A toy brand that sells online needs a foldable camera quadcopter for beginners aged eight and up. They fly it in gardens and halls, crash it often, and carry it in a coat pocket. It must arrive ready to fly after a parcel drop, and must not work loose or rattle in its box. A customer must be able to change a broken propeller at home with one small screwdriver; otherwise a broken propeller becomes a return.

It sends live pictures to a phone, forward and straight down. The forward view can be re-aimed anywhere from level to straight down. It flies with the brand's present 2.4 GHz handset and charges from its stock micro-USB lead. It also takes the brand's clip-on propeller guards, whose tongue is 4.8 x 0.8 mm and 6.5 mm long from shoulder to hook.

| Need | Target or limit |
|---|---|
| Volume | 200,000 a year |
| Product cost, packed | 13 euros at most, to sell at 39 |
| Size in flight, over turning propellers | 310 x 250 x 70 mm at most |
| Size folded | 130 x 105 x 70 mm at most |
| Mass with battery | 130 g at most |
| Supply | 3.7 V, 15.5 W in a hover |
| Hover on one charge | 0.12 h (about 7 minutes) |
| Full thrust | at least 1.3 times the weight |
| Push by hand on any outer end | 15 N sideways, no damage |
| Parcel drop, folded and boxed | 0.8 m, no damage |
| Use | dry, 0 to 40 C |
| Standards | EN IEC 62115 (electric toys), UN 38.3 (lithium cells) |

**Design reasoning**

## What the numbers ask for

Adding up the pieces gives about 118 g: body 33, four arms 40, propellers 9, battery 25, electronics 11. I size the lift for that, a weight of 1.16 N, so each rotor carries 0.29 N in a hover.

The charge follows from the supply: 15.5 W for 0.12 h is 1.86 Wh. A 3.7 V, 500 mAh cell holds 1.85 Wh, so drained only to the protection's cut-off it would fall short. I take 650 mAh, or 2.4 Wh. With its longer case that cell makes the drone 118 g instead of 114. Ideal hover power goes with weight^1.5, so 15.5 W at 114 g becomes 16.3 W, and 0.12 h takes 1.96 Wh, or 82 % of the cell. The power and the hover time must both be tested.

The hardest handling case is a 15 N push at the end of an open arm, which a stop close to the pivot has to resist.

## Fitting four rotors into a pocket

| Choice | Alternative | Why it loses | Taken |
|---|---|---|---|
| Propeller size | 55 mm, straight on the motor | Ideal hover power rises from 4.5 W to 8.2 W, as it goes with 1/diameter | 100 mm, geared |
| Motor position | Upright beside the rotor shaft | The 20 mm can alone is taller than the whole 16.3 mm pod, and the folded arms lie one above the other | Lying in the arm |
| Folded arms | All on one level | Beside the body the folded front and rear arms cross in plan, so they would collide | Two levels |
| Propellers | Rigid | A folded front rotor sits 45 mm behind the middle and 34 mm from the centreline; a 50 mm blade makes the drone 153 mm long or, turned across, 167 mm wide | Blades that fold |
| Camera aim | Small servo | Adds mass, a control channel and cost | Tilted by hand |

The front arms are 74.5 mm from pivot to rotor and fold 105 degrees rearward. The rear arms are 62 mm and fold 100 degrees forward, 28 mm lower. The rear pair must fold first. Height adds up as 6 mm under the rear arm, 25.8 to the top of its rotor, 2.2 of gap and 25.8 for the front arm and rotor: 59.8 mm.

## Turning a 7 mm motor into lift

The cost aim points to coreless brushed motors, each switched by one transistor. Brushless motors would need four three-phase controllers. The can is 7 x 20 mm. Its sleeve is 8.4 mm wide in about 8.5 mm of room, so an 8 mm motor would not fit this arm.

An 11-tooth pinion of module 0.3 drives a 45-tooth crown gear, 4.09:1. At 88 % efficiency:

| At one rotor | Needed | Available |
|---|---|---|
| Hover torque | 2.7 mN m | 3.3 continuous |
| Full-throttle torque | 3.9 mN m | 4.5 peak |
| Motor speed at full throttle | 8,800 x 4.09 = 36,000 rpm | 50,000 unloaded; at 1.75 A of 5.5 A blocked, about 34,000 |

Full throttle exceeds the continuous rating, so it is for seconds only. Thrust is estimated at 1.7 N, or 1.7 / 1.16 = 1.5 times the weight. At 3.7 V the speed ends some 3 % short, which leaves about 1.4 times.

The 1.5 mm steel shaft runs in two oiled bronze bushes 7.3 mm apart, face to face. Thrust presses the gear's hub on the upper bush: 0.43 N on about 6 mm² is 0.07 MPa. The mesh is set for that position.

Each blade swings on a 3.8 mm post, and spin holds it out. The hub's lower half stays on the shaft. Two screws from above free the upper half and both blades.

## Arms that click and stay put

Each arm turns on a hollow post. A keyed ring above it, pressed by a coil spring, drops two ridges into grooves in the arm. The spring gives 2.7 N/mm x 2.8 mm, or about 7.5 N. Full thrust tries to tip a front arm with 0.43 N x 74.5 mm = 32 mN m. The arm's own weight brings that to about 26, against an estimated 31 that the spring holds. The grooves lie 3 degrees past the stops, so the ridges keep pressing the arm against its stop. That also keeps it quiet in the box. The blades and rotors have play and can still rattle; an insert to hold them has yet to be designed.

A 15 N push on a front pod puts 15 x 74.5 / 8.7 = 128 N on the open stop, or 149 N from the tip of the guard socket. That stop is an upright rib with a gusset, tied to the pivot by a pad. The rear stop is a heel on a 2 mm floor, and takes 15 x 74.1 / 6.3 = 176 N.

## A camera without a motor

The head turns on two 3 mm stub axles. A rubber ring on each holds the angle, and the housing stops it at level and at 90 degrees down. The flat cable has a loop behind the head. A second, fixed camera looks down through the belly.

## One cell, kept the right way up

The cell sits in a slide-in case with a fuse, protection, a thermistor and the charger. The charging port is on the inner end, so the pack charges only outside the drone. Keels under the case keep out an upside-down pack. The case ends 10 mm behind the body, which the folded length allows. Against a 500 mAh pack it moves the centre of mass about 2 mm back, so each rear rotor carries some 3 % more. In flight the motors draw 4 x 1.9 = 7.6 A at most. The cell gives 25 x 0.65 = 16 A, the fuse is 12 A, the blade connector 14 A and the board plug 15 A.

Each motor's twin lead runs inside its arm and leaves beside the pivot, where folding moves it least. The lights' plugs are of another series, so they enter no motor socket.

## What 200,000 a year makes of the pieces

At this volume moulds pay for themselves and screws are the cost to watch; there are 40. Openings lean 3.5 degrees where mould halves shut on each other, so only the battery tray needs a slide. Body walls are about 1.2 mm, arm walls 0.9.

| Pieces | Material | Process |
|---|---|---|
| Body, belly, cover, nose, button, arms, hubs, camera shells, battery case | ABS | Injection moulding |
| Blades | PP, which bends in a crash | Injection moulding |
| Motor carriers | PA6-GF30, to keep its grip when warm and damp | Injection moulding |
| Gear cages, pinions | PA6 | Injection moulding |
| Crown gears, pivot caps | Acetal | Injection moulding |
| Eye lenses, camera face plate | Smoked PC | Injection moulding |
| Rotor shafts | Stainless steel 304 | Drawn wire, reduced and knurled |
| Pivot springs | Spring steel | Coiled |
| Cell pad | Foam | Die cut |
| Flight and battery boards | FR4 | Etched, reflowed |

Motors, bushes, cell, thermistor, cameras, video module, lights, switch, connectors, rubber rings and screws are bought. The upper arm shells come in left and right hands; the lower shells serve both sides.

## Building and repairing it

1. Press each drive together, lay it in its upper arm shell, press on the lower hub with an anvil under the shaft, and screw on the floor.
2. Fit camera, video module and battery plug in the belly and screw it to the lower body.
3. Add the flight board, arms, caps and springs. Fit the nose and button, then plug in the leads.
4. Close the cover with six screws from below. Fit the blades, then the battery.

The same six screws open it to change an arm.

## Check against the brief

| Target | Verdict |
|---|---|
| Volume | Not shown: the processes suit it, but cavities, cycle and assembly times must be worked out |
| Cost | Not costed; quotes must be set against the 13 euros. Brushed motors, hand tilt, straight-opening moulds and shared arm floors serve it |
| Size in flight | Met: 275 x 222 x 60 mm of 310 x 250 x 70 |
| Size folded | Met: 123 x 92 x 60 mm of 130 x 105 x 70 |
| Mass | Estimated at 118 g of 130, too close to call met; to be weighed |
| 3.7 V, 15.5 W; 0.12 h | Power to be tested; by the sum above it may reach 16.3 W, 5 % over, so 4 g must go or the propeller improve. At 16.3 W, 0.12 h takes 1.96 of the cell's 2.4 Wh; hover time to be tested |
| Thrust | 1.5 times the weight by estimate, but 1.4 at 3.7 V, near the limit of 1.3; to be tested, with a faster motor winding if it falls short |
| 15 N push | To be tested. The loaded corner of the open stops is near ABS's yield and must first be thickened; a front leg should bear about 18 N outward |
| Parcel drop | To be tested |
| 0 to 40 C | To be tested, mainly the motor's grip and the cell |
| Camera aim | Met: 0 to 90 degrees |
| Live pictures | A Wi-Fi module serves both cameras; the phone link is to be tested |
| Propeller change | Met: two screws from above |
| Guards | The tongue fits: the curved slot is 5.0 mm wide and takes a flat tongue up to 0.95 mm thick; 6.4 mm from groove to underside. The 0.8 mm tongue leaves 0.15 mm of the slot's thickness for a hook as wide as itself, whose depth the brand must give. How the hook passes and holds is to be tested |
| Handset, micro-USB | Provided for, but the USB socket and the boards' chips aren't in the model yet; pairing and charging to be tested |
| Standards | To be tested |

Some weak spots stay open. The gears run dry, so their life is unproven; a life test must show whether they need grease. The crown gear's rim runs 0.2 mm from its cup, so its gate must be cut flush. The camera is not stabilised. The battery case stands out behind the body and is the rearmost point of the folded drone, with the cell close behind its end wall, so crashes and drops must also be tested tail first. If the cell suffers, a bumper must go into the 7 mm of folded length left.

design.py (build123d, millimetres) builds the pieces and their assembly, and ends with product, the parts list, where each made piece names the folder of its shop programs. Its other words: bodies: what moves as one, the first standing still; joins: how the copies of a body hold; joints: a tree, each at 0 in the pose drawn; after: joints that move first; holds_by: the pair that keeps a setting, or hand, or load; stops: copies that meet at the end of a range; couples: gears, screws, belts and cables; followers: pushed along until they touch; springs: their two ends; cables: drawn only; order: each copy with the way it comes from, and how far; show: about six seconds of the product at work; comes_out: pulls right out; limbs: a latch, tab or flap that bends as part of its piece; yearly: how many are made in a year; spec: the ratings, loads, sizes and flows of such a product; drives: what moves each axis; tools: tool points with their payload; balances: it walks, flies, swims or balances. Part 1 of 3:

FILE: design.py
"""A folding camera quadcopter with four geared, brushed rotors. The nose points to -y."""
from functools import cache
from math import acos, cos, degrees, hypot, pi, radians, sin, tan
from typing import NamedTuple

from build123d import *


# ---------------------------------------------------------------- sizes

WALL, THIN_WALL, DRAFT, LEAD_IN = 1.2, 0.9, 0.6, 0.3
SHUT_OFF = 3.5  # lean of a notch's edges, where the mould's halves shut on each other
CORNER_R, THIN_CORNER_R, RIB_R = 0.6, 0.45, 0.4  # inside corners between walls, between thin walls, and at the roots of ribs
GATE_FLAT = 0.4  # depth of the flat that sinks a gate's scar below a running face
CRUSH, FILLED_CRUSH = 0.045, 0.03  # how far a seat's flats give way, in plain and in glass-filled plastic
CUT = Mode.SUBTRACT

# Thread-forming screws, 1.4, and their bosses
SCREW_D, SCREW_L, SCREW_HEAD_D, SCREW_HEAD_H = 1.4, 5, 2.7, 1.16
PILOT_D, PILOT_L, CLEAR_D, HEAD_ROOM_D, BOSS_D, WELL_D = 1.1, 4.7, 1.6, 3.0, 3.0, 5.4
# The smaller ones, 1.2, of the hubs and pods
SMALL_D, SMALL_L, SMALL_HEAD_D, SMALL_HEAD_H = 1.2, 4, 2.3, 1.0
SMALL_PILOT_D, SMALL_CLEAR_D, SMALL_ROOM_D = 0.95, 1.35, 2.5


class Arm(NamedTuple):
    """An arm on the +x side. Its own frame: origin under the rotor, x outward along the arm."""
    pivot_y: float
    base: float  # height of its underside
    length: float  # from pivot to rotor
    angle: float  # open, from +x
    fold: float  # swing from open to where it lies against the body, its propeller stowed
    under_ramp: tuple  # from the pivot: where the underside drops from the root
    top_ramp: tuple  # where the top rises from the root, and the skew of that step
    vents: tuple  # from the rotor
    vent_length: float
    leg: float
    rim: float  # how far the floor's rim reaches up into the pod
    gate: tuple  # the sector of the eye that is open for the leads


PIVOT_X = 20
FRONT = Arm(-28, 34, 74.5, -25.5, 105, (11.5, 16.5), (16, 19.5, 0.45), (14, 19, 24, 29), 3.0, 34, 6.3, (190, 250))
REAR = Arm(41, 6, 62, 20, -100, (9.5, 14.5), (10, 15, 0), (12, 16, 20), 2.6, 6, 3.2, (78, 210))
ARM_W, ARM_H, ARM_EDGE = 10.4, 13, 0.5
ROOT_LOW, ROOT_TOP, ROOT_ROOF = 2.3, 11.5, 1.4
VENT_W, VENT_Y = 1.5, 1.9
ROOT_HOLE, ROOT_HOLE_D = (8.3, 2.9), 1.5
POD_D, POD_SEAM, POD_H, POD_CEILING, POD_MOUTH_D = 19.2, 14.5, 16.3, 14.4, 14.8
LUG = [(6.8, -6.6), (12.1, -3.7), (12.1, 3.7), (6.8, 6.6)]  # socket for a propeller guard
LUG_H, LUG_GROOVE_R, LUG_GROOVE_DEPTH = 7, (9.8, 11), 0.6
GUARD_SLOT_W = 5  # the guard's tongue goes right through the lug and hooks under it
LUG_SCREWS, LUG_BOSS_D = [(8.55, -3.85), (8.55, 3.85)], 2.8  # hold the floor up under the pod
PLATE_T, PLATE_PLAY, POD_FLOOR, RIM_BORE, FLOOR_RIB = 1.2, 0.1, 1.8, 15.1, (3.25, 3.2)  # the arm's floor; its ribs' inner face and height
ROOT_SCREW, BEAM_SCREW, CUP_H = 6.5, 35, 2.3  # from the pivot, from the rotor
FOLD_STOP, WEB_Z = 17, 7  # from the pivot: where a folded front arm meets the hull; the leads pass under the webs
STOP_FACE = ARM_W / 2 - ROOT_LOW * tan(radians(DRAFT)) + 0.03  # from an arm's middle to its stops
OPEN_STOP, OPEN_STOP_W, OPEN_WEB = (8, 9.4), 1.8, 10  # from the pivot: the rib that an open front arm bears on, and the arm's web beside it
GUSSET_FOOT, GUSSET_TOP, GUSSET_GAP = 3.5, 42, 0.3  # that rib's gusset: its start from the pivot, its height, and its gap to the open arm
LEG_TOP, LEG_FOOT, LEG_BEVEL, LEG_BLEND = (-2.2, 6.4, 9.4), (-1.5, 4.5, 7.6), 0.9, 0.5  # from x, to x, width
FOOT_TOP, FOOT_END = (-2.5, 3.3, 6.6), (-1.8, 2.4, 5.2)  # under a rear pod

# Pivots and their detents, heights from an arm's underside
POST_D, POST_WEB, POST_SOCKET, POST_TOP, SOCKET_D, SEAT_Z, JOURNAL_PLAY = 5.4, 7.2, 8.2, 13.2, 3.2, ROOT_LOW - 0.02, 0.1
POCKET_D, DETENT_Z, GATE_TOP = 8.5, 8.4, 6.9
CAP_D, CAP_BORE, CAP_T, CAP_TAB_W = 8.2, 5.5, 1.0, 1.5
RIDGE_R, RIDGE_H, RIDGE_FLAT, GROOVE_H = 3.4, 0.7, 0.6, 0.55  # the flanks stand at 45 degrees
DETENT_BIAS = 3  # each groove lies so many degrees past its stop, so that the ridge stays on the flank and presses the arm against the stop
CAP_Z = DETENT_Z + RIDGE_H - GROOVE_H + RIDGE_R * radians(DETENT_BIAS) + 0.01
CAP_LIFT = DETENT_Z + RIDGE_H - CAP_Z
# 2.7 N/mm and 7.5 N as fitted: that holds 31 mN m or more on the seat's edge against 26 from full thrust, and the arm folds at about 50 mN m
SPRING_D, SPRING_WIRE, SPRING_COILS, SPRING_FREE, SPRING_L = 6.8, 0.6, 2, 6.7, 3.9
SPRING_Z = CAP_Z + CAP_T

# Drive, heights from an arm's underside
MODULE, PINION_TEETH, GEAR_TEETH, PRESSURE, SHIFT, BACKLASH = 0.3, 11, 45, 20, 0.3, 0.09
RATIO = GEAR_TEETH / PINION_TEETH
MOTOR_D, MOTOR_L, MOTOR_SHAFT_D, MOTOR_SHAFT_L = 7, 20, 1.0, 5
MOTOR_Z, MOTOR_FACE = 6.5, -8.6
PINION_X, PINION_W, PINION_COLLAR, PINION_NOSE_D = -8.4, 2.6, 0.6, 2.4
PINION_TIP_R = MODULE * (PINION_TEETH / 2 + 1 + SHIFT)
PINION_ROOT_R = MODULE * (PINION_TEETH / 2 - 1.25 + SHIFT)
GEAR_R0, GEAR_R1, GEAR_RIM, GEAR_HUB_D, GEAR_SPOKES = 6.6, 7.5, 1.0, 3.4, 6
GEAR_Z = MOTOR_Z + PINION_TIP_R + 0.3 * MODULE  # root plane of the crown teeth
SHAFT_D, SHAFT_L, SHAFT_Z, SEAT_D = 1.5, 22, 2.5, 1.45
HUB_SEAT_D, HUB_SEAT_L, SHAFT_CONE = 1.3, 8, 0.2  # knurled to 1.4 at most, so that it passes through the upper bush without touching
BUSH_D, BUSH_L, BUSH_BOSS_D = 4, 2, 5.8  # ISO 2795 sintered bush, 1.5 x 4 x 2
LOWER_BUSH_Z, UPPER_BUSH_Z, END_PLAY, OIL_FILM = 3.2, 12.5, 0.25, 0.01  # the mesh is set for flight, where thrust holds the gear against the upper bush
CUP_D, CUP_BORE, CUP_TOP, CUP_WALL, CUP_FOOT_D = 17, 15.45, 10.3, 0.8, 14.9
RELIEF_D = CUP_BORE - 0.1  # carrier and cage are cut back to this beside the lug's screws
KEY_W, KEY_H, KEY_ANGLES = 5.3, 1.3, (90, 180, 270)  # the pinion's way is as wide, and clears the scar of its gate by 0.5
SLEEVE_D, SLEEVE_W, SLEEVE_BORE, STRAP_L, STRAPS, RAIL_H = 8.6, 8.4, 6.92, 3.6, 5, 3  # 0.08 tight on the can; damp and heat take 0.03 of that
CAGE_RING_D, CAGE_RING_BORE, CAGE_DECK, CAGE_TOP, CAGE_BOSS_TOP, CAGE_SPOKES = 14.6, 13.1, POD_CEILING - CUP_WALL, 16.6, 15.6, 8

# Propeller, heights from the top of the hub
HUB_Z, HUB_W, BLADE_PIVOT = 25.8, 6.8, 5.3
HUB_T, HUB_GAP, HUB_POST_D, HUB_COLUMN_D, HUB_RIB = 1.1, 4.2, 3.8, 3.6, (1.0, 6.6)
HUB_BORE, HUB_SPIGOT, HUB_VENT_D, HUB_TOP = HUB_SEAT_D - 0.02, 0.9, 1.1, SHAFT_Z + SHAFT_L - HUB_Z
EYE_D, EYE_BORE, EYE_H, BLADE_FOLD = 6.6, 4.0, 4.0, 90
BLADE_Z = -HUB_T - HUB_GAP / 2
BLADE_PLAN = [(0, -3), (3.3, -4.75), (8, -7.3), (44.7, -3.4), (44.7, 3.4), (10, 7.1), (3.3, 4.75), (0, 3)]
BLADE_ROWS = [(-6, 6, 1.2, 0.4), (0, 9, 1.2, 0.6), (6, 18, 1.2, 0.8), (12, 23, 1.1, 0.8), (18, 22.5, 1.1, 0.6), (24, 21, 1.0, 0.3),
              (30, 19, 0.9, 0.1), (36, 17, 0.85, -0.1), (42, 15, 0.8, -0.2), (48, 13, 0.8, -0.4)]  # along, pitch, thickness, height
BLADE_CAMBER = 0.03  # drop of the blade's edges, by the square of their distance from its middle
AEROFOIL = [(0, 0.2), (0.04, 0.65), (0.16, 0.95), (0.36, 1), (0.64, 1), (0.81, 0.98), (0.9, 0.85), (1, 0.4)]  # shares of the chord and of the thickness
BLADE_TRIM = 1.01  # the aerofoil is so much wider than the outline, which leaves a narrow land on both edges for the mould's parting

# Top cover: y, height of the crown, slope of the side facets
CROWN = [(-60, 47.1, 12.5), (-50, 49.8, 12), (-40, 51.7, 12), (-30, 52.8, 14), (-20, 53.1, 21), (-10, 52.7, 30), (0, 51.8, 36),
         (10, 50.5, 40), (20, 48.7, 43), (30, 46, 46), (40, 42.1, 49), (50, 37.2, 52), (60, 31.4, 54)]
CROWN_R, CREASE_X, CREASE_TAPER = 75, 13.3, 0.048
NOSE_Y, TAIL_Y, RIM_Z, SKIRT_Z, BROW = -58, 55, 44, 18, 0.4
NOSE = [(15.6, NOSE_Y), (26.1, -50.5)]
SHOULDER = (26.8, -25)
COVER_PLAN = [*NOSE, SHOULDER, (18.2, -19), (17.5, 25), (16.3, TAIL_Y)]
RIM = [(-80, RIM_Z), (-9, RIM_Z), (19, 36), (31, SKIRT_Z), (80, SKIRT_Z)]  # y, z of the seam below the cover
EAR_PLAN = [(13, 30.8), (24.6, 35.2), (26.3, 38), (26.3, 44), (23.7, 48.7), (13, 52.5)]
EAR_EDGE_Z, EAR_TOP_Z, EAR_SLOPE = 20.5, 22.3, 2.2
MOUTH_X = 14.7  # of the battery bay, at its top
FRONT_SEAM, REAR_SEAM_Y, SEAM_W, SEAM_DEPTH = [(14.9, -31.6), (19, -16.4)], 23.5, 0.5, 0.3
BUTTON_Y, BUTTON_Z, BUTTON_W, BUTTON_L, BUTTON_H, BUTTON_R, BUTTON_GAP = -23.2, 53.4, 10.6, 7.8, 2.6, 3, 0.3
SWITCH_H, STEM_D, SWITCH_TRAVEL = 9.5, 3.4, 0.25
NOSE_SCREW, NOSE_SCREW_Z = (16, -44), 40

# Lower body
DECK_Z, BILGE_Z, HEAD_Z, DECK_X = 24.5, 29, 33.3, 14.5
HEAD_FLOOR, HULL_END = HEAD_Z + WALL, -22  # above the head's floor the hull's sides end behind the front pivots
HULL_PLAN = [(14.9, -55.7), (19.4, -52.45), (19.4, -42), (15.2, -34.5), (15.1, -22.15), (18.05, -10.35), (17.5, 25), (17.4, 34)]
DECK_PLAN = [(13.4, -55.3), (DECK_X, -52.3), *[(DECK_X, y) for _, y in HULL_PLAN[2:]]]
HEAD_PLAN = [*NOSE, SHOULDER, (23, -22.3), (14, -22.3)]
CHIN_PANEL, CHIN_BLEND = [(-9.2, 23.5), (9.2, 23.5), (8.9, 27.5), (-8.9, 27.5)], 3
CHIN_FLUTE, FLUTE_DEPTH = [(10, 23.5), (12.2, 23.5), (12.1, 26), (10.1, 28.6)], 0.2  # it runs out at the deck, for the mould
LIP_Z, LIP_X = 35.2, 19
SHOULDER_BEAM_Y, BEAM_W, BEAM_TOP = -21.7, 1.5, 35.5
PIVOT_PAD, PIVOT_PAD_TOP = [(14.2, -33.5), (20.5, -39.5), (25.7, -39.5), (25.7, -36.6), (22.5, -22.5), (14.9, -22.5), (14.2, -21.5)], FRONT.base + ROOT_LOW - 0.3
DECK_WINDOWS = [(-8, -47, 8, -30), (-7, -19, 6.5, -12.5), (-7.5, -5, 7.5, 20), (-9.5, 24, 9.5, 42)]  # for cooling air and leads
BELLY_SCREWS = [(side * 11, y) for y in (-38, -14) for side in (-1, 1)]
BELLY_LIP_Y, BELLY_TAB_Y, BELLY_TAB_L, BELLY_INSIDE_X, COVER_TAB_Y, COVER_TAB_Z = -27, 41, 4, 13.45, 4, 40.8  # pilots between the three shells

# Nose panel
STRIP_Z, STRIP_X, EYE_PLATE_X = 39.2, 15.2, 24.5  # the plates widen upward by the lean of their opening
EYE_X, EYE_Z, LENS_D, LENS_Y, LENS_L, LED_Y = 21, 40.2, 3.8, -54.3, 2.4, -46.6
EYE_DIMPLE, EYE_DIMPLE_D = (23.6, 42.6), 0.9
GRILLE_D, GRILLE_PITCH, GRILLE_ROWS = 1.0, 1.8, [(40.5, 16), (41.6, 15), (42.7, 16)]

# Belly
BELLY_Z, BELLY_FRONT = 7, -44.3
BELLY_PLAN = [(13.45, BELLY_FRONT), (14.65, -33), (14.65, TAIL_Y)]
FLANGE_PLAN = [(14, 31.6), (16.8, 32), (25.5, 37.5), (25.5, 44), (23.5, 48.8), (14, 52.4)]
HEEL, HEEL_W, HEEL_TOP = (4.6, 8), 2.5, 14  # from the pivot: the block that an open rear arm bears on
HEEL_FLOOR, HEEL_FLOOR_T = [(17, 38), (23.5, 38), (25.5, 44), (26.3, 48), (25.1, 51.4), (20.5, 49.7), (17, 49.7)], 2  # ties that block to the post
CHEEK_X0, CHEEK_X1, CHEEK_R = 9.3, 13.45, 4.8
RAIL_X, RAIL_W, RAIL_Z, RAIL_RAMP, CATCH_Y, THUMB_R = 8.2, 1.0, 12.2, 7, 47.1, 8
DOWN_CAMERA_Y, DOWN_CAMERA_Z, VIDEO_Y, VIDEO_Z, VIDEO_SIZE = -27.5, 9.2, -27.5, 15, (16, 22, 1)
VIDEO_SCREWS = [(-5.3, -36), (5.3, -19)]

# Camera head. Its own frame: origin on the tilt axis, z the way it looks
TILT_Y, TILT_Z, TILT_RANGE = -50.5, 17, 90
HEAD_W, HEAD_H, HEAD_R, HEAD_FACE, HEAD_SEAM = 18, 11.8, 3.4, 7.1, 1.8
FACE_W, FACE_H, FACE_R, FACE_T, FACE_SEAT, LENS_OFFSET = 15.2, 9.4, 2.6, 1.2, 6.6, -1.2
FACE_GATE, GATE_POCKET_D, GATE_POCKET_DEPTH = (4, 0), 2.4, 0.55  # in the seat, for the scar on the face plate's back
STUB_D, STUB_END, RING_X, RING_SEAT_D = 3, 12.2, 11.3, 4.65
MODULE_W, MODULE_H, BARREL_D, BARREL_H = 7.4, 3, 6.2, 2.2
CAMERA_LOOP_Z = 24.5  # top of the flat cable's loop, which pays out as the head tilts
HEAD_PINS, HEAD_PIN_D = [(-6.8, 0), (6.8, 0)], 1.3


class Series(NamedTuple):
    """A family of wire-to-board connectors: its pitch, the header's depth and height, and the height with the plug in."""
    pitch: float
    depth: float
    height: float
    top: float


# Flight board
PICOBLADE, JST_ZH = Series(1.25, 3.2, 4.2, 5.2), Series(1.5, 3.5, 4.5, 5.6)  # the lights take the larger one, so that their plugs enter no motor's socket
BOARD_W, BOARD_L, BOARD_T, BOARD_Y, BOARD_Z, BOARD_R = 25, 46, 1.0, -6, 37, 2
BOARD_HOLES, BOARD_HOLE_D = [(-9.7, -6.3), (9.7, -6.3), (-9.7, 20.2), (9.7, 20.2)], 1.7
MOTOR_SOCKETS = [(-9, -19.9), (9, -19.9), (-9, 14.6), (9, 14.6)]
LIGHT_SOCKETS, VIDEO_SOCKET = [(-9.2, -12.2), (9.2, -12.2)], (3, -10.9)
SUPPLY_SOCKET, SUPPLY_PITCH, SUPPLY_SIZE, SUPPLY_PLUG_H, AERIAL_PAD = (-3.2, -9.3), 2.6, (5.6, 3.2, 5), 7.5, (0, 21.3)

# Battery
PACK_W, PACK_Y0, PACK_Y1, PACK_Z0, PACK_SEAM, PACK_Z1 = 25, -6, 65, 12.3, 18.8, 24.3
CELL_SIZE, CELL_Y, CELL_Z = (20, 46, 8), 40.6, PACK_Z0 + WALL
PAD_SIZE, PAD_R = (14, 20, 2.2), 1
THERMISTOR_SIZE, THERMISTOR_Y, THERMISTOR_PADS = (3.6, 6, 0.5), 21.5, [(8.7, -1.6), (9.9, -1.6)]
# The latch hangs under the case's closed floor and ends short of its tail. About 4 N on its grip free it; then its tip stops on that floor
LATCH_W, LATCH_T, LATCH_Y0, LATCH_Y1, LATCH_Z, LATCH_LIFT = 14, 1.6, 33, 57, 8.4, 5.2
BARB_W, BARB_L, BARB_H, GRIP_RIBS, GRIP_PITCH, GRIP_H = 6, 4.6, 1.1, 4, 1.9, 1.5
KEEL_W, KEEL_RAMP = 1.0, 6.5
PACK_BOARD_SIZE, PACK_BOARD_Y, PACK_BOARD_Z = (22, 19, 0.8), 4.9, 14.9
PACK_BOARD_PINS, PACK_PIN_D = [(-9, 7.5), (9, 7.5)], 1.6
CONTACT_X, CONTACT_PITCH, CONTACT_W, USB_X, USB_W, CELL_PADS = -5.3, 2.5, 10.6, 5.5, 8.3, [(-4.4, 7.6), (4.4, 7.6)]
CONTACTS = [k * CONTACT_PITCH for k in (-1.5, -0.5, 0.5, 1.5)]  # two for each pole
CONTACT_BLADE, CONTACT_H, PLUG_BLOCK_H = (0.6, 2.6), 4, 4.4
CELL_TOP, PACK_BOARD_TOP = CELL_Z + CELL_SIZE[2], PACK_BOARD_Z + PACK_BOARD_SIZE[2]
CONTACT_Z = PACK_BOARD_TOP + CONTACT_H / 2


# ---------------------------------------------------------------- drafted features

def lean(height, draft=DRAFT):
    return abs(height) * tan(radians(draft))


def rect(x0, y0, x1, y1):
    (x0, x1), (y0, y1) = sorted((x0, x1)), sorted((y0, y1))
    return [(x0, y0), (x1, y0), (x1, y1), (x0, y1)]


def polar(r, angle, about=(0, 0)):
    return about[0] + r * cos(radians(angle)), about[1] + r * sin(radians(angle))


def crush_seat(d, crush=CRUSH):
    """An eight-sided hole whose flats give way to a round part of diameter d."""
    return [polar((d / 2 - crush) / cos(pi / 8), 22.5 + 45 * k) for k in range(8)]


def both_sides(half):
    """A whole outline from its +x half."""
    return [*half, *[(-x, y) for x, y in reversed(half)]]


def sided(points, side):
    return points if side > 0 else [(-x, y) for x, y in reversed(points)]


def inset(points, by):
    """An anticlockwise outline with each side moved inward."""
    moved = []
    for before, corner, after in zip([points[-1], *points], points, [*points[1:], points[0]]):
        a, b = (Vector(corner) - Vector(before)).normalized(), (Vector(after) - Vector(corner)).normalized()
        shift = Vector(-a.Y - b.Y, a.X + b.X) * (by / (1 + a.dot(b)))
        moved.append((corner[0] + shift.X, corner[1] + shift.Y))
    return moved


class Stack(BasePartObject):
    """A ruled loft through outlines, each given with its height."""

    def __init__(self, *levels, mode=Mode.ADD):
        wires = [Wire.make_polygon([(x, y, z) for x, y in points]) for points, z in levels]
        super().__init__(Solid.make_loft(wires, ruled=True), mode=mode)


class Rib(Stack):
    """An outline drawn from z0 to z1, narrowing by the draft."""

    def __init__(self, points, z0, z1, draft=DRAFT, mode=Mode.ADD):
        super().__init__((points, z0), (inset(points, lean(z1 - z0, draft)), z1), mode=mode)


class Boss(BasePartObject):
    """A round boss or core pin of diameter d at z0, narrowing toward z1 by the draft."""

    def __init__(self, d, z0, z1, draft=DRAFT, mode=Mode.ADD):
        seat = Plane((0, 0, z0), x_dir=(1, 0, 0), z_dir=(0, 0, z1 - z0))
        r, height = d / 2, abs(z1 - z0)
        pin = Solid.make_cone(r, r - lean(height, draft), height, seat) if draft else Solid.make_cylinder(r, height, seat)
        super().__init__(pin, mode=mode)


class Mouth(Boss):
    """The lead-in of a hole of diameter d that starts at z and runs up (way 1) or down (-1)."""

    def __init__(self, d, z, way):
        super().__init__(d + 2 * LEAD_IN, z, z + way * (LEAD_IN + 0.05), 45, mode=CUT)


class Peg(BasePartObject):
    """A boss of diameter d at z0 with a lead-in on its tip at z1."""

    def __init__(self, d, z0, z1, draft=DRAFT):
        r, way = d / 2 - lean(z1 - z0, draft), 1 if z1 > z0 else -1
        corners = [(0, z0), (d / 2, z0), (r, z1 - way * LEAD_IN), (r - LEAD_IN, z1), (0, z1)]
        super().__init__(Solid.revolve(Face(Wire.make_polygon([(x, 0, z) for x, z in corners])), 360, Axis.Z))


class Tab(Stack):
    """A rib from z0 with a lead-in all round its tip at z1."""

    def __init__(self, points, z0, z1):
        shoulder = z1 - 2 * LEAD_IN * (1 if z1 > z0 else -1)
        super().__init__((points, z0), (inset(points, lean(shoulder - z0)), shoulder), (inset(points, LEAD_IN), z1))


class Profile(BasePartObject):
    """An outline on a plane, drawn from start to end along the plane's normal."""

    def __init__(self, points, plane, start, end, mode=Mode.ADD):
        face = Face(Wire.make_polygon([plane.from_local_coords((u, v, start)) for u, v in points]))
        super().__init__(Solid.extrude(face, plane.z_dir * (end - start)), mode=mode)


class Web(BasePartObject):
    """A straight, drafted rib from one point to another, standing on a wall at z0, with a fillet along each side of its root."""

    def __init__(self, start, end, width, z0, z1, radius=RIB_R):
        run, way, half = Vector(end) - Vector(start), 1 if z1 > z0 else -1, width / 2
        side = [(half + radius + 0.05, -0.1), (half + radius + 0.05, 0), (half, 0), (half - lean(z1 - z0), abs(z1 - z0))]
        section = Face(Wire.make_polygon([(x, way * y, 0) for x, y in both_sides(side)]))
        section = section.fillet_2d(radius, [corner for corner in section.vertices() if abs(abs(corner.X) - half) + abs(corner.Y) < 1e-6])
        super().__init__(Solid.extrude(Plane((*start, z0), x_dir=Vector(0, 0, 1).cross(run), z_dir=run) * section, run))


def below(line, floor=-60):
    """The outline of all that lies under a line."""
    return [(line[0][0], floor), (line[-1][0], floor), *reversed(line)]


def above(line, ceiling=90):
    return [*line, (line[-1][0], ceiling), (line[0][0], ceiling)]


def brows(form):
    """The edges where a form's top meets its sides."""
    top = form.faces().filter_by(lambda face: face.normal_at().Z > 0.2).edges()
    sides = form.faces().filter_by(lambda face: abs(face.normal_at().Z) < 0.1).edges()
    return [edge for edge in top if edge in sides]


def upright(edges):
    return [edge for edge in edges if abs(edge.tangent_at(0.5).Z) > 0.9]


def lying_at(edges, z):
    return [edge for edge in edges if abs(edge.center().Z - z) < 0.01]


def beside_arm(arm, along, aside, folded=False):
    """A point in plan, measured from the pivot of an open or folded arm."""
    angle = arm.angle + arm.fold * folded
    return polar(aside, angle + 90, polar(along, angle, (PIVOT_X, arm.pivot_y)))


def pivots(arm):
    return [(side * PIVOT_X, arm.pivot_y) for side in (-1, 1)]


def pair(point):
    return [(-point[0], point[1]), point]


# ---------------------------------------------------------------- body

@cache
def crown(depth=0.0):
    """All that lies under the cover's top, or under a surface so much deeper."""
    sections = []
    for k, (y, z, slope) in enumerate(CROWN):
        before, after = CROWN[max(k - 1, 0)], CROWN[min(k + 1, len(CROWN) - 1)]
        sink = depth * hypot(1, (after[1] - before[1]) / (after[0] - before[0]))
        crease = CREASE_X - CREASE_TAPER * y - depth * tan(radians(slope - 10) / 2)
        edge = z - sink - crease ** 2 / (2 * CROWN_R)
        eaves = edge - (30 - crease) * tan(radians(slope))
        arc = Edge.make_three_point_arc((-crease, y, edge), (0, y, z - sink), (crease, y, edge))
        corners = [(crease, y, edge), (30, y, eaves), (30, y, 0), (-30, y, 0), (-30, y, eaves), (-crease, y, edge)]
        sections.append(Wire([arc, *[Edge.make_line(a, b) for a, b in zip(corners, corners[1:])]]))
    return Solid.make_loft(sections)


@cache
def cover_form(depth=0.0):
    """The skin of the top cover with its two ears, or the room so far inside it."""
    plan, low = inset(both_sides(COVER_PLAN), depth), SKIRT_Z - 5
    with BuildPart() as form:
        Rib(inset(plan, -lean(RIM_Z - low)), low, 56)
        if depth == WALL:
            fillet([edge for edge in upright(form.edges()) if edge.center().Y > SHOULDER[1] + 1], CORNER_R + 0.2)
        add(crown(depth), mode=Mode.INTERSECT)
        if not depth:
            chamfer([edge for edge in brows(form) if edge.center().Y < SHOULDER[1]], BROW)
        elif depth == WALL:  # behind the eyes the corner stays square, for the nose panel's tongue
            fillet([edge for edge in brows(form) if abs(edge.center().X) < 1 or edge.center().Y > NOSE[1][1]], CORNER_R)
        for side in (-1, 1):
            ear = inset(sided(EAR_PLAN, side), depth)
            Stack((ear, low), (inset(ear, 0.15), EAR_EDGE_Z - depth * 0.5), (inset(ear, EAR_SLOPE - depth * 0.4), EAR_TOP_Z - depth))
    return form.part


def arm_window(side, z):
    """In plan at height z, what a front arm sweeps where it leaves the body. The first side leans away from the open arm."""
    half = STOP_FACE + (z - HEAD_FLOOR) * lean(1, SHUT_OFF)
    points = [beside_arm(FRONT, 0, -half), beside_arm(FRONT, 16, -half), (36, -8), beside_arm(FRONT, 20, half, True), beside_arm(FRONT, 0, half, True)]
    return sided(points, side)


def cover_notches():
    """The windows of the front arms, long enough that a folded arm bears on the hull alone, and the mouth of the battery bay."""
    with BuildPart() as notches:
        for side in (-1, 1):
            for outline in (arm_window(side, RIM_Z + 1), rect(side * 16, -20, side * 20, -9.1)):
                Rib(outline, RIM_Z - 1, FRONT.base + ROOT_TOP + 0.4, SHUT_OFF)
        Rib(rect(-MOUTH_X, TAIL_Y - 3, MOUTH_X, TAIL_Y + 0.3), DECK_Z + WALL, SKIRT_Z - 1, -SHUT_OFF)
    return notches.part


def seam_lines():
    (x0, y0), (x1, y1) = FRONT_SEAM
    outer, inner = both_sides([(x0, y0), (x1, y1)]), both_sides([(x0 - SEAM_W * 0.8, y0 + SEAM_W), (x1 - SEAM_W, y1)])
    with BuildSketch(Plane.XY.offset(30)) as lines:
        Polygon(*outer, align=None)
        Polygon(*inner, align=None, mode=CUT)
        with Locations((0, REAR_SEAM_Y)):
            Rectangle(40, SEAM_W)
    return lines.sketch


@cache
def make_top_cover():
    with BuildPart() as seams:
        extrude(seam_lines(), amount=30, dir=(0, 0, 1))
        add(crown(SEAM_DEPTH), mode=CUT)
    with BuildPart() as inside:
        for arm in (FRONT, REAR):
            spring_top, reach = arm.base + SPRING_Z + SPRING_L, SPRING_D / 2 + 0.2
            with Locations(*pivots(arm)):
                Peg(BOSS_D + 0.14, arm.base + 18, arm.base + POST_SOCKET)
                with PolarLocations(0, 2, 0, 180):  # seat of the pivot's spring
                    Rib(rect(-0.48, -reach, 0.48, reach), spring_top, spring_top + 5, -DRAFT)
        for side in (-1, 1):  # tabs inside the hull line up the two rims
            with Locations((0, COVER_TAB_Y)):
                Tab(rect(side * 15.4, -0.45, side * 16.5, 0.45), COVER_TAB_Z, COVER_TAB_Z - 2.2)
                Rib(rect(side * 15.4, -0.45, side * 18, 0.45), COVER_TAB_Z, 54, -DRAFT)
        with Locations(*pair(NOSE_SCREW)):
            Boss(BOSS_D, NOSE_SCREW_Z, 54, -DRAFT)
        add(cover_form(WALL / 2), mode=Mode.INTERSECT)
    with BuildPart() as cover:
        add(cover_form())
        add(cover_form(WALL), mode=CUT)
        Profile(below(RIM), Plane.YZ, -40, 40, mode=CUT)
        add(cover_notches(), mode=CUT)
        add(inside.part)
        add(seams.part, mode=CUT)
        with BuildSketch(Plane.XY.offset(BUTTON_Z - 4)), Locations((0, BUTTON_Y)):
            RectangleRounded(BUTTON_W + 2 * BUTTON_GAP, BUTTON_L + 2 * BUTTON_GAP, BUTTON_R + BUTTON_GAP)
        extrude(amount=5, mode=CUT)
        for points, z in ((pivots(FRONT), FRONT.base + POST_SOCKET), (pivots(REAR), REAR.base + POST_SOCKET), (pair(NOSE_SCREW), NOSE_SCREW_Z)):
            with Locations(*points):
                Boss(PILOT_D, z, z + PILOT_L, 0, mode=CUT)
    return cover.part


@cache
def make_power_button():
    """A cap that is pressed on the switch's stem. Its top is on z = 0."""
    seat = BOARD_Z + BOARD_T + SWITCH_H - BUTTON_Z
    with BuildPart() as button:
        with BuildSketch():
            RectangleRounded(BUTTON_W, BUTTON_L, BUTTON_R)
        extrude(amount=-BUTTON_H, taper=-DRAFT)
        fillet(button.edges().group_by(Axis.Z)[-1], 0.4)
        with BuildSketch(Plane.XY.offset(-BUTTON_H)):  # a flange keeps it under the cover
            RectangleRounded(BUTTON_W + 2, BUTTON_L + 2, BUTTON_R + 1)
        extrude(amount=-WALL)
        with BuildSketch(Plane.XY.offset(-WALL)):
            RectangleRounded(BUTTON_W - 2 * WALL, BUTTON_L - 2 * WALL, BUTTON_R - WALL)
        extrude(amount=-3, taper=-DRAFT, mode=CUT)
        Boss(6, -1, seat - 2.5)
        Rib(crush_seat(STEM_D), seat, seat - 2.5, -0.5, mode=CUT)
        Boss(2.6, seat, -1.2, mode=CUT)
        Boss(5, 0, -0.25, 60, mode=CUT)  # finger dish
    return button.part


def pivot_post(arm, floor):
    """A hollow post with a seat for the arm's eye, a socket for the cover's boss and two slots that the pivot cap slides in."""
    seat, top, slot = arm.base + SEAT_Z, arm.base + POST_TOP, rect(-CAP_TAB_W / 2 - 0.03, -4, CAP_TAB_W / 2 + 0.03, 4)
    with BuildPart() as post:
        Boss(ARM_W - 0.2, floor, seat)
        Peg(POST_D, seat, top, 0.5)
        fillet(min(lying_at(post.edges(), seat), key=lambda edge: edge.length), RIB_R)  # it lies within the lead-in of the arm's eye
        Boss(SOCKET_D, top, arm.base + POST_SOCKET, 0.5, mode=CUT)
        Mouth(SOCKET_D, top, -1)
        Stack((slot, arm.base + DETENT_Z + 0.1), (inset(slot, -0.04), top - 0.6), (inset(slot, -LEAD_IN), top + 0.1), mode=CUT)
    return post.part


def screw_well(floor, seat):
    """The room that takes a screw from below: a well up to the head's seat and a clearance hole through the web."""
    with BuildPart() as well:
        Boss(HEAD_ROOM_D, seat, floor - 1, -0.5)
        Boss(CLEAR_D, seat, seat + 1.2, 0)
    return well.part


@cache
def hull_form(depth=0.0):
    """The hull with its bevelled bilge, or the room so far inside it."""
    plan = inset(both_sides(HULL_PLAN[:-1] + [(HULL_PLAN[-1][0], HULL_PLAN[-1][1] + 3 * depth)]), depth)
    deck = inset(both_sides(DECK_PLAN[:-1] + [(DECK_X, DECK_PLAN[-1][1] + 3 * depth)]), depth * 0.9)
    bilge, top = BILGE_Z + depth / 2, RIM_Z + 2
    with BuildPart() as form:
        Stack((deck, DECK_Z + depth), (inset(plan, lean(RIM_Z - bilge)), bilge), (inset(plan, -lean(top - RIM_Z)), top))
        if depth == WALL:
            fillet(lying_at(form.edges(), DECK_Z + WALL), CORNER_R)
    return form.part


@cache
def head_form(depth=0.0):
    plan = inset(both_sides(HEAD_PLAN), depth)
    with BuildPart() as form:
        Rib(inset(plan, -lean(2)), RIM_Z + 2, HEAD_Z + depth)
        if depth == WALL:  # along the sides; the nose panel's foot stands in the front corners
            fillet([edge for edge in lying_at(form.edges(), HEAD_FLOOR) if abs(edge.tangent_at(0.5).Y) > 0.9], CORNER_R)
    return form.part


def nose_opening():
    """The room for the nose panel in front of the hull, above the lip that keeps its foot."""
    with BuildPart() as opening:
        Rib(rect(-LIP_X, -62, LIP_X, -50), HEAD_Z - 2, RIM_Z + 3, 0)
        Rib(rect(-EYE_PLATE_X - 0.1, -62, EYE_PLATE_X + 0.1, -49), LIP_Z, RIM_Z + 3, -SHUT_OFF)
    return opening.part


def head_room():
    """Inside the head the hull's sides end at its floor."""
    with BuildPart() as room:
        for side in (-1, 1):
            Rib(sided([(10, -52), (17.2, -52), (17.2, -58), (24, -58), (24, -30), (10, -30)], side), EYE_Z - 3.5, RIM_Z + 3, -SHUT_OFF)
            Rib(rect(side * 10, -51, side * 24, HULL_END), HEAD_FLOOR, RIM_Z + 3, -SHUT_OFF)
    return room.part


@cache
def make_lower_body():
    floor = HEAD_FLOOR
    with BuildPart() as head:
        add(head_form())
        add(head_form(WALL), mode=CUT)
        add(nose_opening(), mode=CUT)
        for side in (-1, 1):
            Rib(arm_window(side, floor), floor, RIM_Z + 3, -SHUT_OFF, mode=CUT)
        Rib(rect(-20, -25, 20, -10), floor, RIM_Z + 3, 0, mode=CUT)
    with BuildPart() as hull:
        add(hull_form())
        fillet([edge for edge in hull.edges() if edge.center().Y < TILT_Y and abs(edge.tangent_at(0.5).Z) > 0.3], CHIN_BLEND)
        add(head_room(), mode=CUT)
    with BuildPart() as body:
        add(hull.part)
        add(head.part)
        add(hull_form(WALL), mode=CUT)
        Profile(above(RIM), Plane.YZ, -40, 40, mode=CUT)
        Rib(rect(-DECK_X, 22, DECK_X, TAIL_Y), DECK_Z, DECK_Z + WALL, 0)  # roof of the battery bay
        with BuildPart(mode=CUT):
            Profile(CHIN_PANEL, Plane.XZ, 54.7, 58)
            add(hull_form().moved(Pos(0, SEAM_DEPTH, 0)), mode=CUT)
        with BuildPart(mode=CUT):
            for side in (-1, 1):
                Profile(sided(CHIN_FLUTE, side), Plane.XZ, 54.7, 58)
            add(hull_form().moved(Pos(0, FLUTE_DEPTH, 0)), mode=CUT)
        for side in (-1, 1):  # a pad ties each front pivot to the hull and to the gusseted rib behind the window's edge that stops the open arm
            Rib(sided(PIVOT_PAD, side), floor - 0.3, PIVOT_PAD_TOP)
            outline = rect(OPEN_STOP[0], 0.02 - STOP_FACE, OPEN_STOP[1], -STOP_FACE - OPEN_STOP_W)
            Rib(sided([beside_arm(FRONT, *corner) for corner in outline], side), floor - 0.3, RIM_Z, 0.5)
            foot, tip = (rect(start, -STOP_FACE - GUSSET_GAP, OPEN_STOP[0] + 0.4, 0.1 - STOP_FACE - OPEN_STOP_W) for start in (GUSSET_FOOT, OPEN_STOP[0] - 1))
            foot, tip = (sided([beside_arm(FRONT, *corner) for corner in outline], side) for outline in (foot, inset(tip, 0.1)))
            Stack((foot, PIVOT_PAD_TOP - 0.3), (tip, GUSSET_TOP))
        with Locations(*pivots(FRONT)):
            add(pivot_post(FRONT, floor - 0.3))
            add(screw_well(HEAD_Z, FRONT.base + POST_WEB), mode=CUT)
        with BuildPart():
            with Locations(*pair(NOSE_SCREW)):
                Boss(WELL_D + 0.3, DECK_Z, NOSE_SCREW_Z)
            add(hull_form(WALL / 2), mode=Mode.INTERSECT)
        with Locations(*pair(NOSE_SCREW)):
            add(screw_well(DECK_Z, NOSE_SCREW_Z - 1), mode=CUT)
        with Locations((0, BOARD_Y)), Locations(*BOARD_HOLES):
            Boss(BOSS_D + 0.3, DECK_Z + 0.5, BOARD_Z)
            Boss(PILOT_D, BOARD_Z, BOARD_Z - PILOT_L, 0.5, mode=CUT)
        with Locations(*BELLY_SCREWS):
            Boss(BOSS_D + 0.1, DECK_Z + 0.5, DECK_Z + PILOT_L + WALL)
            Boss(PILOT_D, DECK_Z, DECK_Z + PILOT_L, 0.5, mode=CUT)
        with BuildPart():  # cross beams between the front pivots and between the stops of the folded arms
            stop = beside_arm(FRONT, FOLD_STOP, ARM_W / 2, True)[1] - 0.3
            for y in (FRONT.pivot_y, SHOULDER_BEAM_Y, stop):
                Web((-19, y), (19, y), BEAM_W, DECK_Z + WALL, BEAM_TOP, CORNER_R)
            Rib(rect(-6, -30, 6, -20), BEAM_TOP - 3, BOARD_Z, -45, mode=CUT)  # clears the switch's legs
            for side in (-1, 1):
                Rib(rect(side * 10.6, stop - 1.35, side * 19, stop + 1.35), DECK_Z + 0.5, BEAM_TOP)
                Rib(rect(side * 12.8, stop - 1.15, side * 19, stop + 1.15), BEAM_TOP, RIM_Z - 1)
            add(hull_form(WALL / 2), mode=Mode.INTERSECT)
        for window in DECK_WINDOWS:
            Rib(rect(*window), DECK_Z - 1, DECK_Z + 2, 0, mode=CUT)
        for side in (-1, 1):  # lips and notches that locate the belly
            x, y = side * (BELLY_INSIDE_X - 0.05), BELLY_TAB_L / 2 + 0.03
            Tab(rect(x - side, BELLY_LIP_Y - 2, x, BELLY_LIP_Y + 2), DECK_Z + 0.1, DECK_Z - 1.6)
            Rib(rect(x, BELLY_TAB_Y - y, side * 16, BELLY_TAB_Y + y), DECK_Z - 1, DECK_Z + 2, 0, mode=CUT)
        # The camera's upper stop, and two fingers that press its friction rings
        Rib(rect(-4, -54.6, 4, -53.4), DECK_Z + 0.1, TILT_Z + HEAD_H / 2 + 0.02)
        for side in (-1, 1):
            Rib(rect(side * (RING_X - 0.7), TILT_Y - 2, side * (RING_X + 0.7), TILT_Y + 2), DECK_Z + 0.1, TILT_Z + RING_SEAT_D / 2)
        Rib(rect(CONTACT_X - 2, PACK_Y0 - 2.5, CONTACT_X + 2, PACK_Y0 - 1.3), DECK_Z + 0.1, CONTACT_Z + PLUG_BLOCK_H / 2)  # keeps the battery plug down
    return body.part


def cheek_line(lift=0.0):
    """The side outline of the camera's supports, as a face in y and z."""
    with BuildSketch(Plane.YZ) as side:
        with BuildLine():
            r = CHEEK_R - lift
            start = polar(r, 246, (TILT_Y, TILT_Z))
            Polyline((TILT_Y - r, TILT_Z), (TILT_Y - r + lean(9), DECK_Z + 1.5), (BELLY_FRONT + 1, DECK_Z + 1.5), (BELLY_FRONT + 1, BELLY_Z + 0.2 + lift), start)
            RadiusArc(start, (TILT_Y - r, TILT_Z), r)
        make_face()
    return side.sketch


def stub_slot(width, x0, x1):
    """A slot that is open upward and ends in a half round about the tilt axis."""
    r, top = width / 2, DECK_Z + 1
    with BuildPart() as slot:
        with BuildSketch(Plane.YZ.offset(x0)):
            with BuildLine():
                Polyline((TILT_Y - r, TILT_Z), (TILT_Y - r - lean(top - TILT_Z), top), (TILT_Y + r + lean(top - TILT_Z), top), (TILT_Y + r, TILT_Z))
                ThreePointArc((TILT_Y + r, TILT_Z), (TILT_Y, TILT_Z - r), (TILT_Y - r, TILT_Z))
            make_face()
        extrude(amount=x1 - x0, dir=(1, 0, 0))
    return slot.part


def belly_room():
    """The inside of the belly, round the wells of its four screws, each of which is joined to its wall."""
    depth = DECK_Z - BELLY_Z - WALL
    draft = lean(depth, 0.5)
    with BuildPart() as room:
        with BuildSketch(Plane.XY.offset(DECK_Z)) as mouth:
            Polygon(*inset(both_sides([*BELLY_PLAN[:-1], (BELLY_PLAN[-1][0], TAIL_Y + 5)]), WALL + 0.15 - draft), align=None)
            fillet(mouth.vertices(), CORNER_R + 0.25)
            for x, y in BELLY_SCREWS:
                SlotCenterPoint((2 * x, y), (x, y), WELL_D - 2 * draft - 0.05, mode=CUT)
            fillet([corner for corner in mouth.vertices() if abs(corner.X) > 12 and any(abs(abs(corner.Y - y) - WELL_D / 2 + draft) < 0.05 for _, y in BELLY_SCREWS)], CORNER_R + 0.25)
        extrude(amount=-depth, taper=0.5)
        fillet(lying_at(room.edges(), BELLY_Z + WALL), CORNER_R)
    return room.part

@cache
def make_belly():
    floor, top = BELLY_Z + WALL, DECK_Z
    plan = both_sides(BELLY_PLAN)
    with BuildPart() as cheek:
        extrude(cheek_line(), amount=15, dir=(1, 0, 0))
        Rib(rect(CHEEK_X0 - 0.15, -60, CHEEK_X1, BELLY_FRONT + 0.6), BELLY_Z, top, mode=Mode.INTERSECT)
        with BuildPart(mode=CUT):  # pocket for the friction ring
            add(stub_slot(RING_SEAT_D, 9, 14))
            Rib(rect(RING_X - 1.1, -60, RING_X + 1.1, -40), top + 1, TILT_Z - 3, mode=Mode.INTERSECT)
        add(stub_slot(STUB_D + 0.2, 8, RING_X), mode=CUT)
        with BuildPart(mode=CUT) as pocket:  # cored out
            Rib(rect(RING_X - 1, TILT_Y + 3.5, RING_X + 1, BELLY_FRONT - 0.1), top + 1, BELLY_Z + 4)
            fillet(upright(pocket.edges()), CORNER_R)
    with BuildPart() as ear:  # floor of a rear pivot with its two stops
        Rib(FLANGE_PLAN, BELLY_Z, floor, 0)
        Rib([beside_arm(REAR, 4, STOP_FACE), beside_arm(REAR, 5.2, STOP_FACE), *FLANGE_PLAN[-2:], (14, 51.1)], floor, SKIRT_Z - 0.1)
        Rib([beside_arm(REAR, 7.6, -STOP_FACE, True), beside_arm(REAR, 6.4, -STOP_FACE, True), (14, 33.8), (14, 32.6)], floor, REAR.base + ROOT_TOP - 2)
        with Locations((PIVOT_X, REAR.pivot_y)):
            add(pivot_post(REAR, floor - 0.3))
    with BuildPart() as belly:
        Rib(plan, BELLY_Z, top, 0.5)
        add(belly_room(), mode=CUT)
        add([cheek.part, mirror(cheek.part, Plane.YZ, mode=Mode.PRIVATE), ear.part, mirror(ear.part, Plane.YZ, mode=Mode.PRIVATE)])
        fillet([edge for edge in upright(belly.edges(Select.NEW)) if abs(edge.center().X) < CHEEK_X0 + 0.1 or edge.center().Y > FLANGE_PLAN[-1][1] - 1], CORNER_R)
        for x, y in pair(beside_arm(REAR, 0, 8)):  # each open arm's stop is rounded into the floor and the wall
            rim = belly.faces().sort_by_distance((x, y, SKIRT_Z - 5))[0].edges()
            fillet([rim.sort_by(Axis.Z)[0], min(rim, key=lambda edge: abs(edge.center().X))], CORNER_R)
        heel = [beside_arm(REAR, *corner) for corner in rect(HEEL[0], STOP_FACE, HEEL[1], STOP_FACE + HEEL_W)]
        for side in (-1, 1):  # a heel carries that stop further out along the arm
            Rib(sided(HEEL_FLOOR, side), floor - HEEL_FLOOR_T, floor, 0)
            Rib(sided(heel, side), floor, HEEL_TOP)
        with Locations(*pivots(REAR)):
            add(screw_well(BELLY_Z, REAR.base + POST_WEB), mode=CUT)
        Rib(rect(-4.5, BELLY_FRONT - 1, 4.5, BELLY_FRONT + 2), TILT_Z - 1, top + 1, -DRAFT, mode=CUT)  # way for the camera's flat cable
        Rib(rect(-3, TILT_Y + HEAD_H / 2 + 0.02, 3, BELLY_FRONT + 0.5), BELLY_Z, 11.2)  # the camera's lower stop
        with Locations(*BELLY_SCREWS):
            add(screw_well(BELLY_Z, top - 1), mode=CUT)
        with Locations(*VIDEO_SCREWS):
            Boss(BOSS_D + 0.1, floor - 0.3, VIDEO_Z)
            Boss(PILOT_D, VIDEO_Z, VIDEO_Z - PILOT_L, 0.5, mode=CUT)
        # Pocket and window of the downward camera
        with Locations((0, DOWN_CAMERA_Y)):
            Rib(rect(-4.8, -4.8, 4.8, 4.8), floor - 0.3, DOWN_CAMERA_Z + 2)
            Rib(rect(-MODULE_W / 2 - 0.05, -MODULE_W / 2 - 0.05, MODULE_W / 2 + 0.05, MODULE_W / 2 + 0.05), DOWN_CAMERA_Z, DOWN_CAMERA_Z + 3, -DRAFT, mode=CUT)
            Boss(BARREL_D + 0.2, BELLY_Z - 1, DOWN_CAMERA_Z, -DRAFT, mode=CUT)
        # Battery bay: rails that ramp up from its mouth, side guides, the latch's window, a notch for the thumb, and the seat of the plug
        with BuildPart():
            for x in (-RAIL_X - RAIL_W / 2, RAIL_X + RAIL_W / 2):
                Web((x, PACK_Y0 - 1), (x, TAIL_Y - 0.1), RAIL_W, floor, RAIL_Z)
            for ramp in ([(PACK_Y0 - 0.6, floor - 0.2), (PACK_Y0 - 0.5, RAIL_Z), (PACK_Y0 - 2, RAIL_Z), (PACK_Y0 - 2, floor - 0.2)],
                         [(TAIL_Y - RAIL_RAMP, RAIL_Z), (TAIL_Y, floor - 0.1), (TAIL_Y, RAIL_Z)]):
                Profile(ramp, Plane.YZ, -20, 20, mode=CUT)
        for side in (-1, 1):
            for y in (2, 24, 46):  # the guides end under the pack's seam, and so under the scar of its gate
                Rib(rect(side * (PACK_W / 2 + 0.25), y, side * 14, y + 1.2), floor - 0.3, PACK_SEAM - 1.2)
            Tab(rect(side * BELLY_INSIDE_X, BELLY_TAB_Y - BELLY_TAB_L / 2, side * (DECK_X - 0.02), BELLY_TAB_Y + BELLY_TAB_L / 2), top, top + WALL + 0.4)
        Rib(rect(-BARB_W / 2 - 0.5, CATCH_Y - BARB_L - 0.4, BARB_W / 2 + 0.5, CATCH_Y), BELLY_Z - 1, floor + 0.5, 0, mode=CUT)
        with Locations((0, LATCH_Y1)):
            Boss(2 * THUMB_R, BELLY_Z - 1, floor + 0.5, 0, mode=CUT)
        with Locations((CONTACT_X, PACK_Y0 - 1.9)):
            half, seat = CONTACT_W / 2 + 0.1, CONTACT_Z - PLUG_BLOCK_H / 2
            Rib(rect(-half - 3.3, -1.8, half + 2.4, 1.8), floor - 0.3, CONTACT_Z + 2)
            fillet([edge for edge in upright(belly.edges(Select.NEW)) if edge.center().X < 0.2 - BELLY_INSIDE_X], RIB_R)
            Rib(rect(-half - 1.25, -0.7, half + 1.25, 0.7), seat, CONTACT_Z + 3, -DRAFT, mode=CUT)
            Rib(rect(-half, -3, half, 3), seat, CONTACT_Z + 3, -DRAFT, mode=CUT)
            Rib(rect(0.3 - half, -3, half - 0.3, 0.5), floor, seat + 1, -DRAFT, mode=CUT)  # cored out
        with BuildSketch(Plane.XY.offset(BELLY_Z - 1)):  # vents
            with Locations((0, 7), (0, 27)), GridLocations(3, 0, 5, 1):
                Rectangle(1.3, 16)
            with Locations((0, -26)), GridLocations(17, 0, 2, 1), GridLocations(2.8, 0, 2, 1):
                Rectangle(1.3, 9)
        extrude(amount=WALL + 1.2, mode=CUT)
    return belly.part


def nose_layer(front, back):
    """A layer that follows the nose's three faces, between two depths behind the cover's edge."""
    plan = both_sides([*NOSE, (NOSE[1][0] + 10.5, NOSE[1][1] + 7.5), (NOSE[1][0] + 10.5, -20)])
    with BuildPart() as layer:
        Rib(inset(plan, front), HEAD_Z, RIM_Z + 2, 0)
        Rib(inset(plan, back), HEAD_Z - 1, RIM_Z + 3, 0, mode=CUT)
    return layer.part


@cache
def make_nose_panel():
    foot, top = HEAD_Z + WALL + 0.05, RIM_Z - 0.05
    corner = (LIP_X + 0.1, foot)
    outline = both_sides([(STRIP_X, STRIP_Z), corner, (EYE_PLATE_X - 0.1, foot), (EYE_PLATE_X - 0.1, top + 0.6)])
    raised = both_sides([(STRIP_X, STRIP_Z), (LIP_X - 0.55, LIP_Z + 0.1), (EYE_PLATE_X, LIP_Z + 0.1), (EYE_PLATE_X + lean(top - LIP_Z, SHUT_OFF), top)])
    eye_field = [(16.5, 39.3), (19.2, 36.1), (23.9, 36.1), (24.3, 43.3), (16.5, 43.3)]
    with BuildPart() as face:
        add(nose_layer(0.15, 1.7))
        Profile(raised, Plane.XZ, 45, 60, mode=Mode.INTERSECT)
    with BuildPart() as fields:
        for points in (sided(eye_field, -1), eye_field, rect(-15, 39.8, 15, 43.4)):
            Profile(points, Plane.XZ, 45, 60)
        add(nose_layer(-1, 0.5), mode=Mode.INTERSECT)
    with BuildPart() as panel:
        add(nose_layer(WALL + 0.08, WALL + 1.05))
        Profile(outline, Plane.XZ, 45, 60, mode=Mode.INTERSECT)
        add(face.part)
        add(fields.part, mode=CUT)
        with BuildSketch(Plane.XZ.offset(-NOSE_Y - 0.85)):
            for z, count in GRILLE_ROWS:
                with Locations((0, z)), GridLocations(GRILLE_PITCH, 0, count, 1):
                    RegularPolygon(GRILLE_D / 2, 6, major_radius=False, rotation=30)
        extrude(amount=1, mode=CUT)
        with BuildPart():  # tubes that hold the lights
            with Locations(Plane.XZ), Locations(*pair((EYE_X, EYE_Z))):
                Boss(5.7, -LED_Y, -NOSE_Y, -DRAFT)
            add(nose_layer(1.8, 12), mode=Mode.INTERSECT)
        with Locations(Plane.XZ), Locations(*pair((EYE_X, EYE_Z))):
            Boss(3.15, -LED_Y, -LENS_Y - LENS_L, 0.6, mode=CUT)
            Boss(LENS_D, -LENS_Y - LENS_L, -NOSE_Y, 0, mode=CUT)
        with BuildPart(mode=CUT):  # the ring round each eye, and the dimple beside it
            with Locations(Plane.XZ), Locations(*pair((EYE_X, EYE_Z))):
                Boss(5.1, 45, 60, 0)
            with Locations(Plane.XZ), Locations(*pair(EYE_DIMPLE)):
                Boss(EYE_DIMPLE_D, 45, 60, 0)
            add(nose_layer(-1, 1.0), mode=Mode.INTERSECT)
    return panel.part


@cache
def make_eye_lens():
    r = LENS_D / 2 - 0.02
    with BuildPart() as lens:
        with BuildSketch(Plane.XZ):
            with BuildLine():
                Polyline((0, LENS_L), (0, 0), (r - 0.2, 0), (r, 0.2), (r, LENS_L - 0.7))
                TangentArc((0, LENS_L), (r, LENS_L - 0.7), tangent=(1, 0))
            make_face()
        revolve(axis=Axis.Z)
    return lens.part


def detent_ridge(inner, outer, height):
    """A ridge between two radii that hangs under z = 0, or the groove for it. It widens outward, so that its flanks bear all along."""
    corners = [(-RIDGE_FLAT / 2 - height, 0), (-RIDGE_FLAT / 2, -height), (RIDGE_FLAT / 2, -height), (RIDGE_FLAT / 2 + height, 0)]
    return Solid.make_loft([Wire.make_polygon([(r, y * r / RIDGE_R, z) for y, z in corners]) for r in (inner, outer)], ruled=True)


@cache
def make_pivot_cap():
    """A ring that slides on its post, keyed by two tabs. Its spring presses the arm on its seat and clicks two ridges into the arm's grooves."""
    with BuildPart() as cap:
        with BuildSketch():
            Circle(CAP_D / 2)
            Circle(CAP_BORE / 2, mode=CUT)
            with Locations((0, CAP_BORE / 2), (0, -CAP_BORE / 2)):
                Rectangle(CAP_TAB_W, 1.9)
            Rectangle(CAP_D, CAP_D - 2 * GATE_FLAT, mode=Mode.INTERSECT)
        extrude(amount=CAP_T)
        with PolarLocations(0, 2):
            add(detent_ridge(CAP_BORE / 2 + 0.1, CAP_D / 2 - 0.2, RIDGE_H))
    return cap.part


@cache
def make_pivot_spring():
    """A coil spring at its fitted length."""
    with BuildPart() as spring:
        with BuildSketch():
            Circle(SPRING_D / 2)
            Circle(SPRING_D / 2 - SPRING_WIRE, mode=CUT)
        extrude(amount=SPRING_L)
    return spring.part


# ---------------------------------------------------------------- camera

def head_outline(depth, z):
    with BuildSketch(Plane.XY.offset(z)) as outline:
        RectangleRounded(HEAD_W - 2 * depth, HEAD_H - 2 * depth, HEAD_R - depth)
    return outline.sketch


@cache
def make_camera_front():
    with BuildPart() as shell:
        loft([head_outline(0, HEAD_SEAM), head_outline(0.06, HEAD_FACE)])
        fillet(shell.edges().group_by(Axis.Z)[-1], 0.4)
        loft([head_outline(WALL, HEAD_SEAM), head_outline(WALL + 0.05, FACE_SEAT - WALL)], mode=CUT)
        with BuildSketch(Plane.XY.offset(FACE_SEAT)):
            RectangleRounded(FACE_W + 0.2, FACE_H + 0.2, FACE_R + 0.1)
        extrude(amount=2, mode=CUT)
        with Locations((LENS_OFFSET, 0)):
            Boss(BARREL_D + 0.1, HEAD_SEAM, HEAD_FACE, 0, mode=CUT)
            for side in (-1, 1):  # four ribs keep the module's square holder level
                with GridLocations(MODULE_W - 1.4, 0, 2, 1):
                    Tab(rect(-0.45, side * MODULE_W / 2, 0.45, side * (HEAD_H / 2 - 0.6)), FACE_SEAT - WALL + 0.2, HEAD_SEAM + 1.4)
        with Locations(*HEAD_PINS):
            Boss(3.4, FACE_SEAT - 0.5, HEAD_SEAM)
            Boss(HEAD_PIN_D + 0.1, HEAD_SEAM, HEAD_SEAM + 3, 0, mode=CUT)
        with Locations(FACE_GATE):
            Boss(GATE_POCKET_D, FACE_SEAT, FACE_SEAT - GATE_POCKET_DEPTH, 15, mode=CUT)
    return shell.part


def camera_back_form(depth):
    with BuildPart() as form:
        loft([head_outline(depth, 0), head_outline(depth + 0.1, -HEAD_H / 2 - 1)])
        Cylinder(HEAD_H / 2 - depth - 0.05, 30, rotation=(0, 90, 0), mode=Mode.INTERSECT)
        extrude(head_outline(depth, 0), amount=HEAD_SEAM + depth)
    return form.part


@cache
def make_camera_back():
    """The round back of the camera head, with the stub axles."""
    with BuildPart() as shell:
        add(camera_back_form(0))
        Cylinder(STUB_D / 2, 2 * STUB_END, rotation=(0, 90, 0))
        chamfer([e for e in shell.edges() if abs(abs(e.center().X) - STUB_END) < 0.01], 0.3)
        add(camera_back_form(WALL), mode=CUT)
        with BuildPart():
            with Locations(*HEAD_PINS):
                Boss(2.9, HEAD_SEAM, -HEAD_H / 2, -DRAFT)
            add(camera_back_form(WALL / 2), mode=Mode.INTERSECT)
        with Locations(*HEAD_PINS):
            Boss(HEAD_PIN_D, HEAD_SEAM, HEAD_SEAM + 2.4, 0)
        chamfer(shell.edges().group_by(Axis.Z)[-1], 0.2)
        Rib(rect(-4.2, -2.6, 2, 2.6), -HEAD_H / 2 - 1, -2, 0, mode=CUT)  # way for the flat cable
    return shell.part


@cache
def make_face_plate():
    with BuildPart() as plate:
        with BuildSketch():
            RectangleRounded(FACE_W, FACE_H, FACE_R)
        extrude(amount=FACE_T)
        chamfer(plate.edges().group_by(Axis.Z)[-1], 0.25)
        with Locations((LENS_OFFSET, 0, FACE_T)):
            CounterSinkHole(BARREL_D / 2 + 0.05, BARREL_D / 2 + 0.3, counter_sink_angle=90)
    return plate.part


# ---------------------------------------------------------------- arms

def underside(arm, lift=0.0):
    """x, z of an arm's underside, from behind its eye to beyond its pod."""
    start, end = (s - arm.length for s in arm.under_ramp)
    return [(-arm.length - 30, ROOT_LOW + lift), (start, ROOT_LOW + lift), (end, lift), (40, lift)]


def beam_outline(arm, depth, z):
    with BuildSketch(Plane.XY.offset(z)) as outline:
        SlotCenterPoint((-arm.length / 2, 0), (0, 0), ARM_W - 2 * depth)
    return outline.sketch
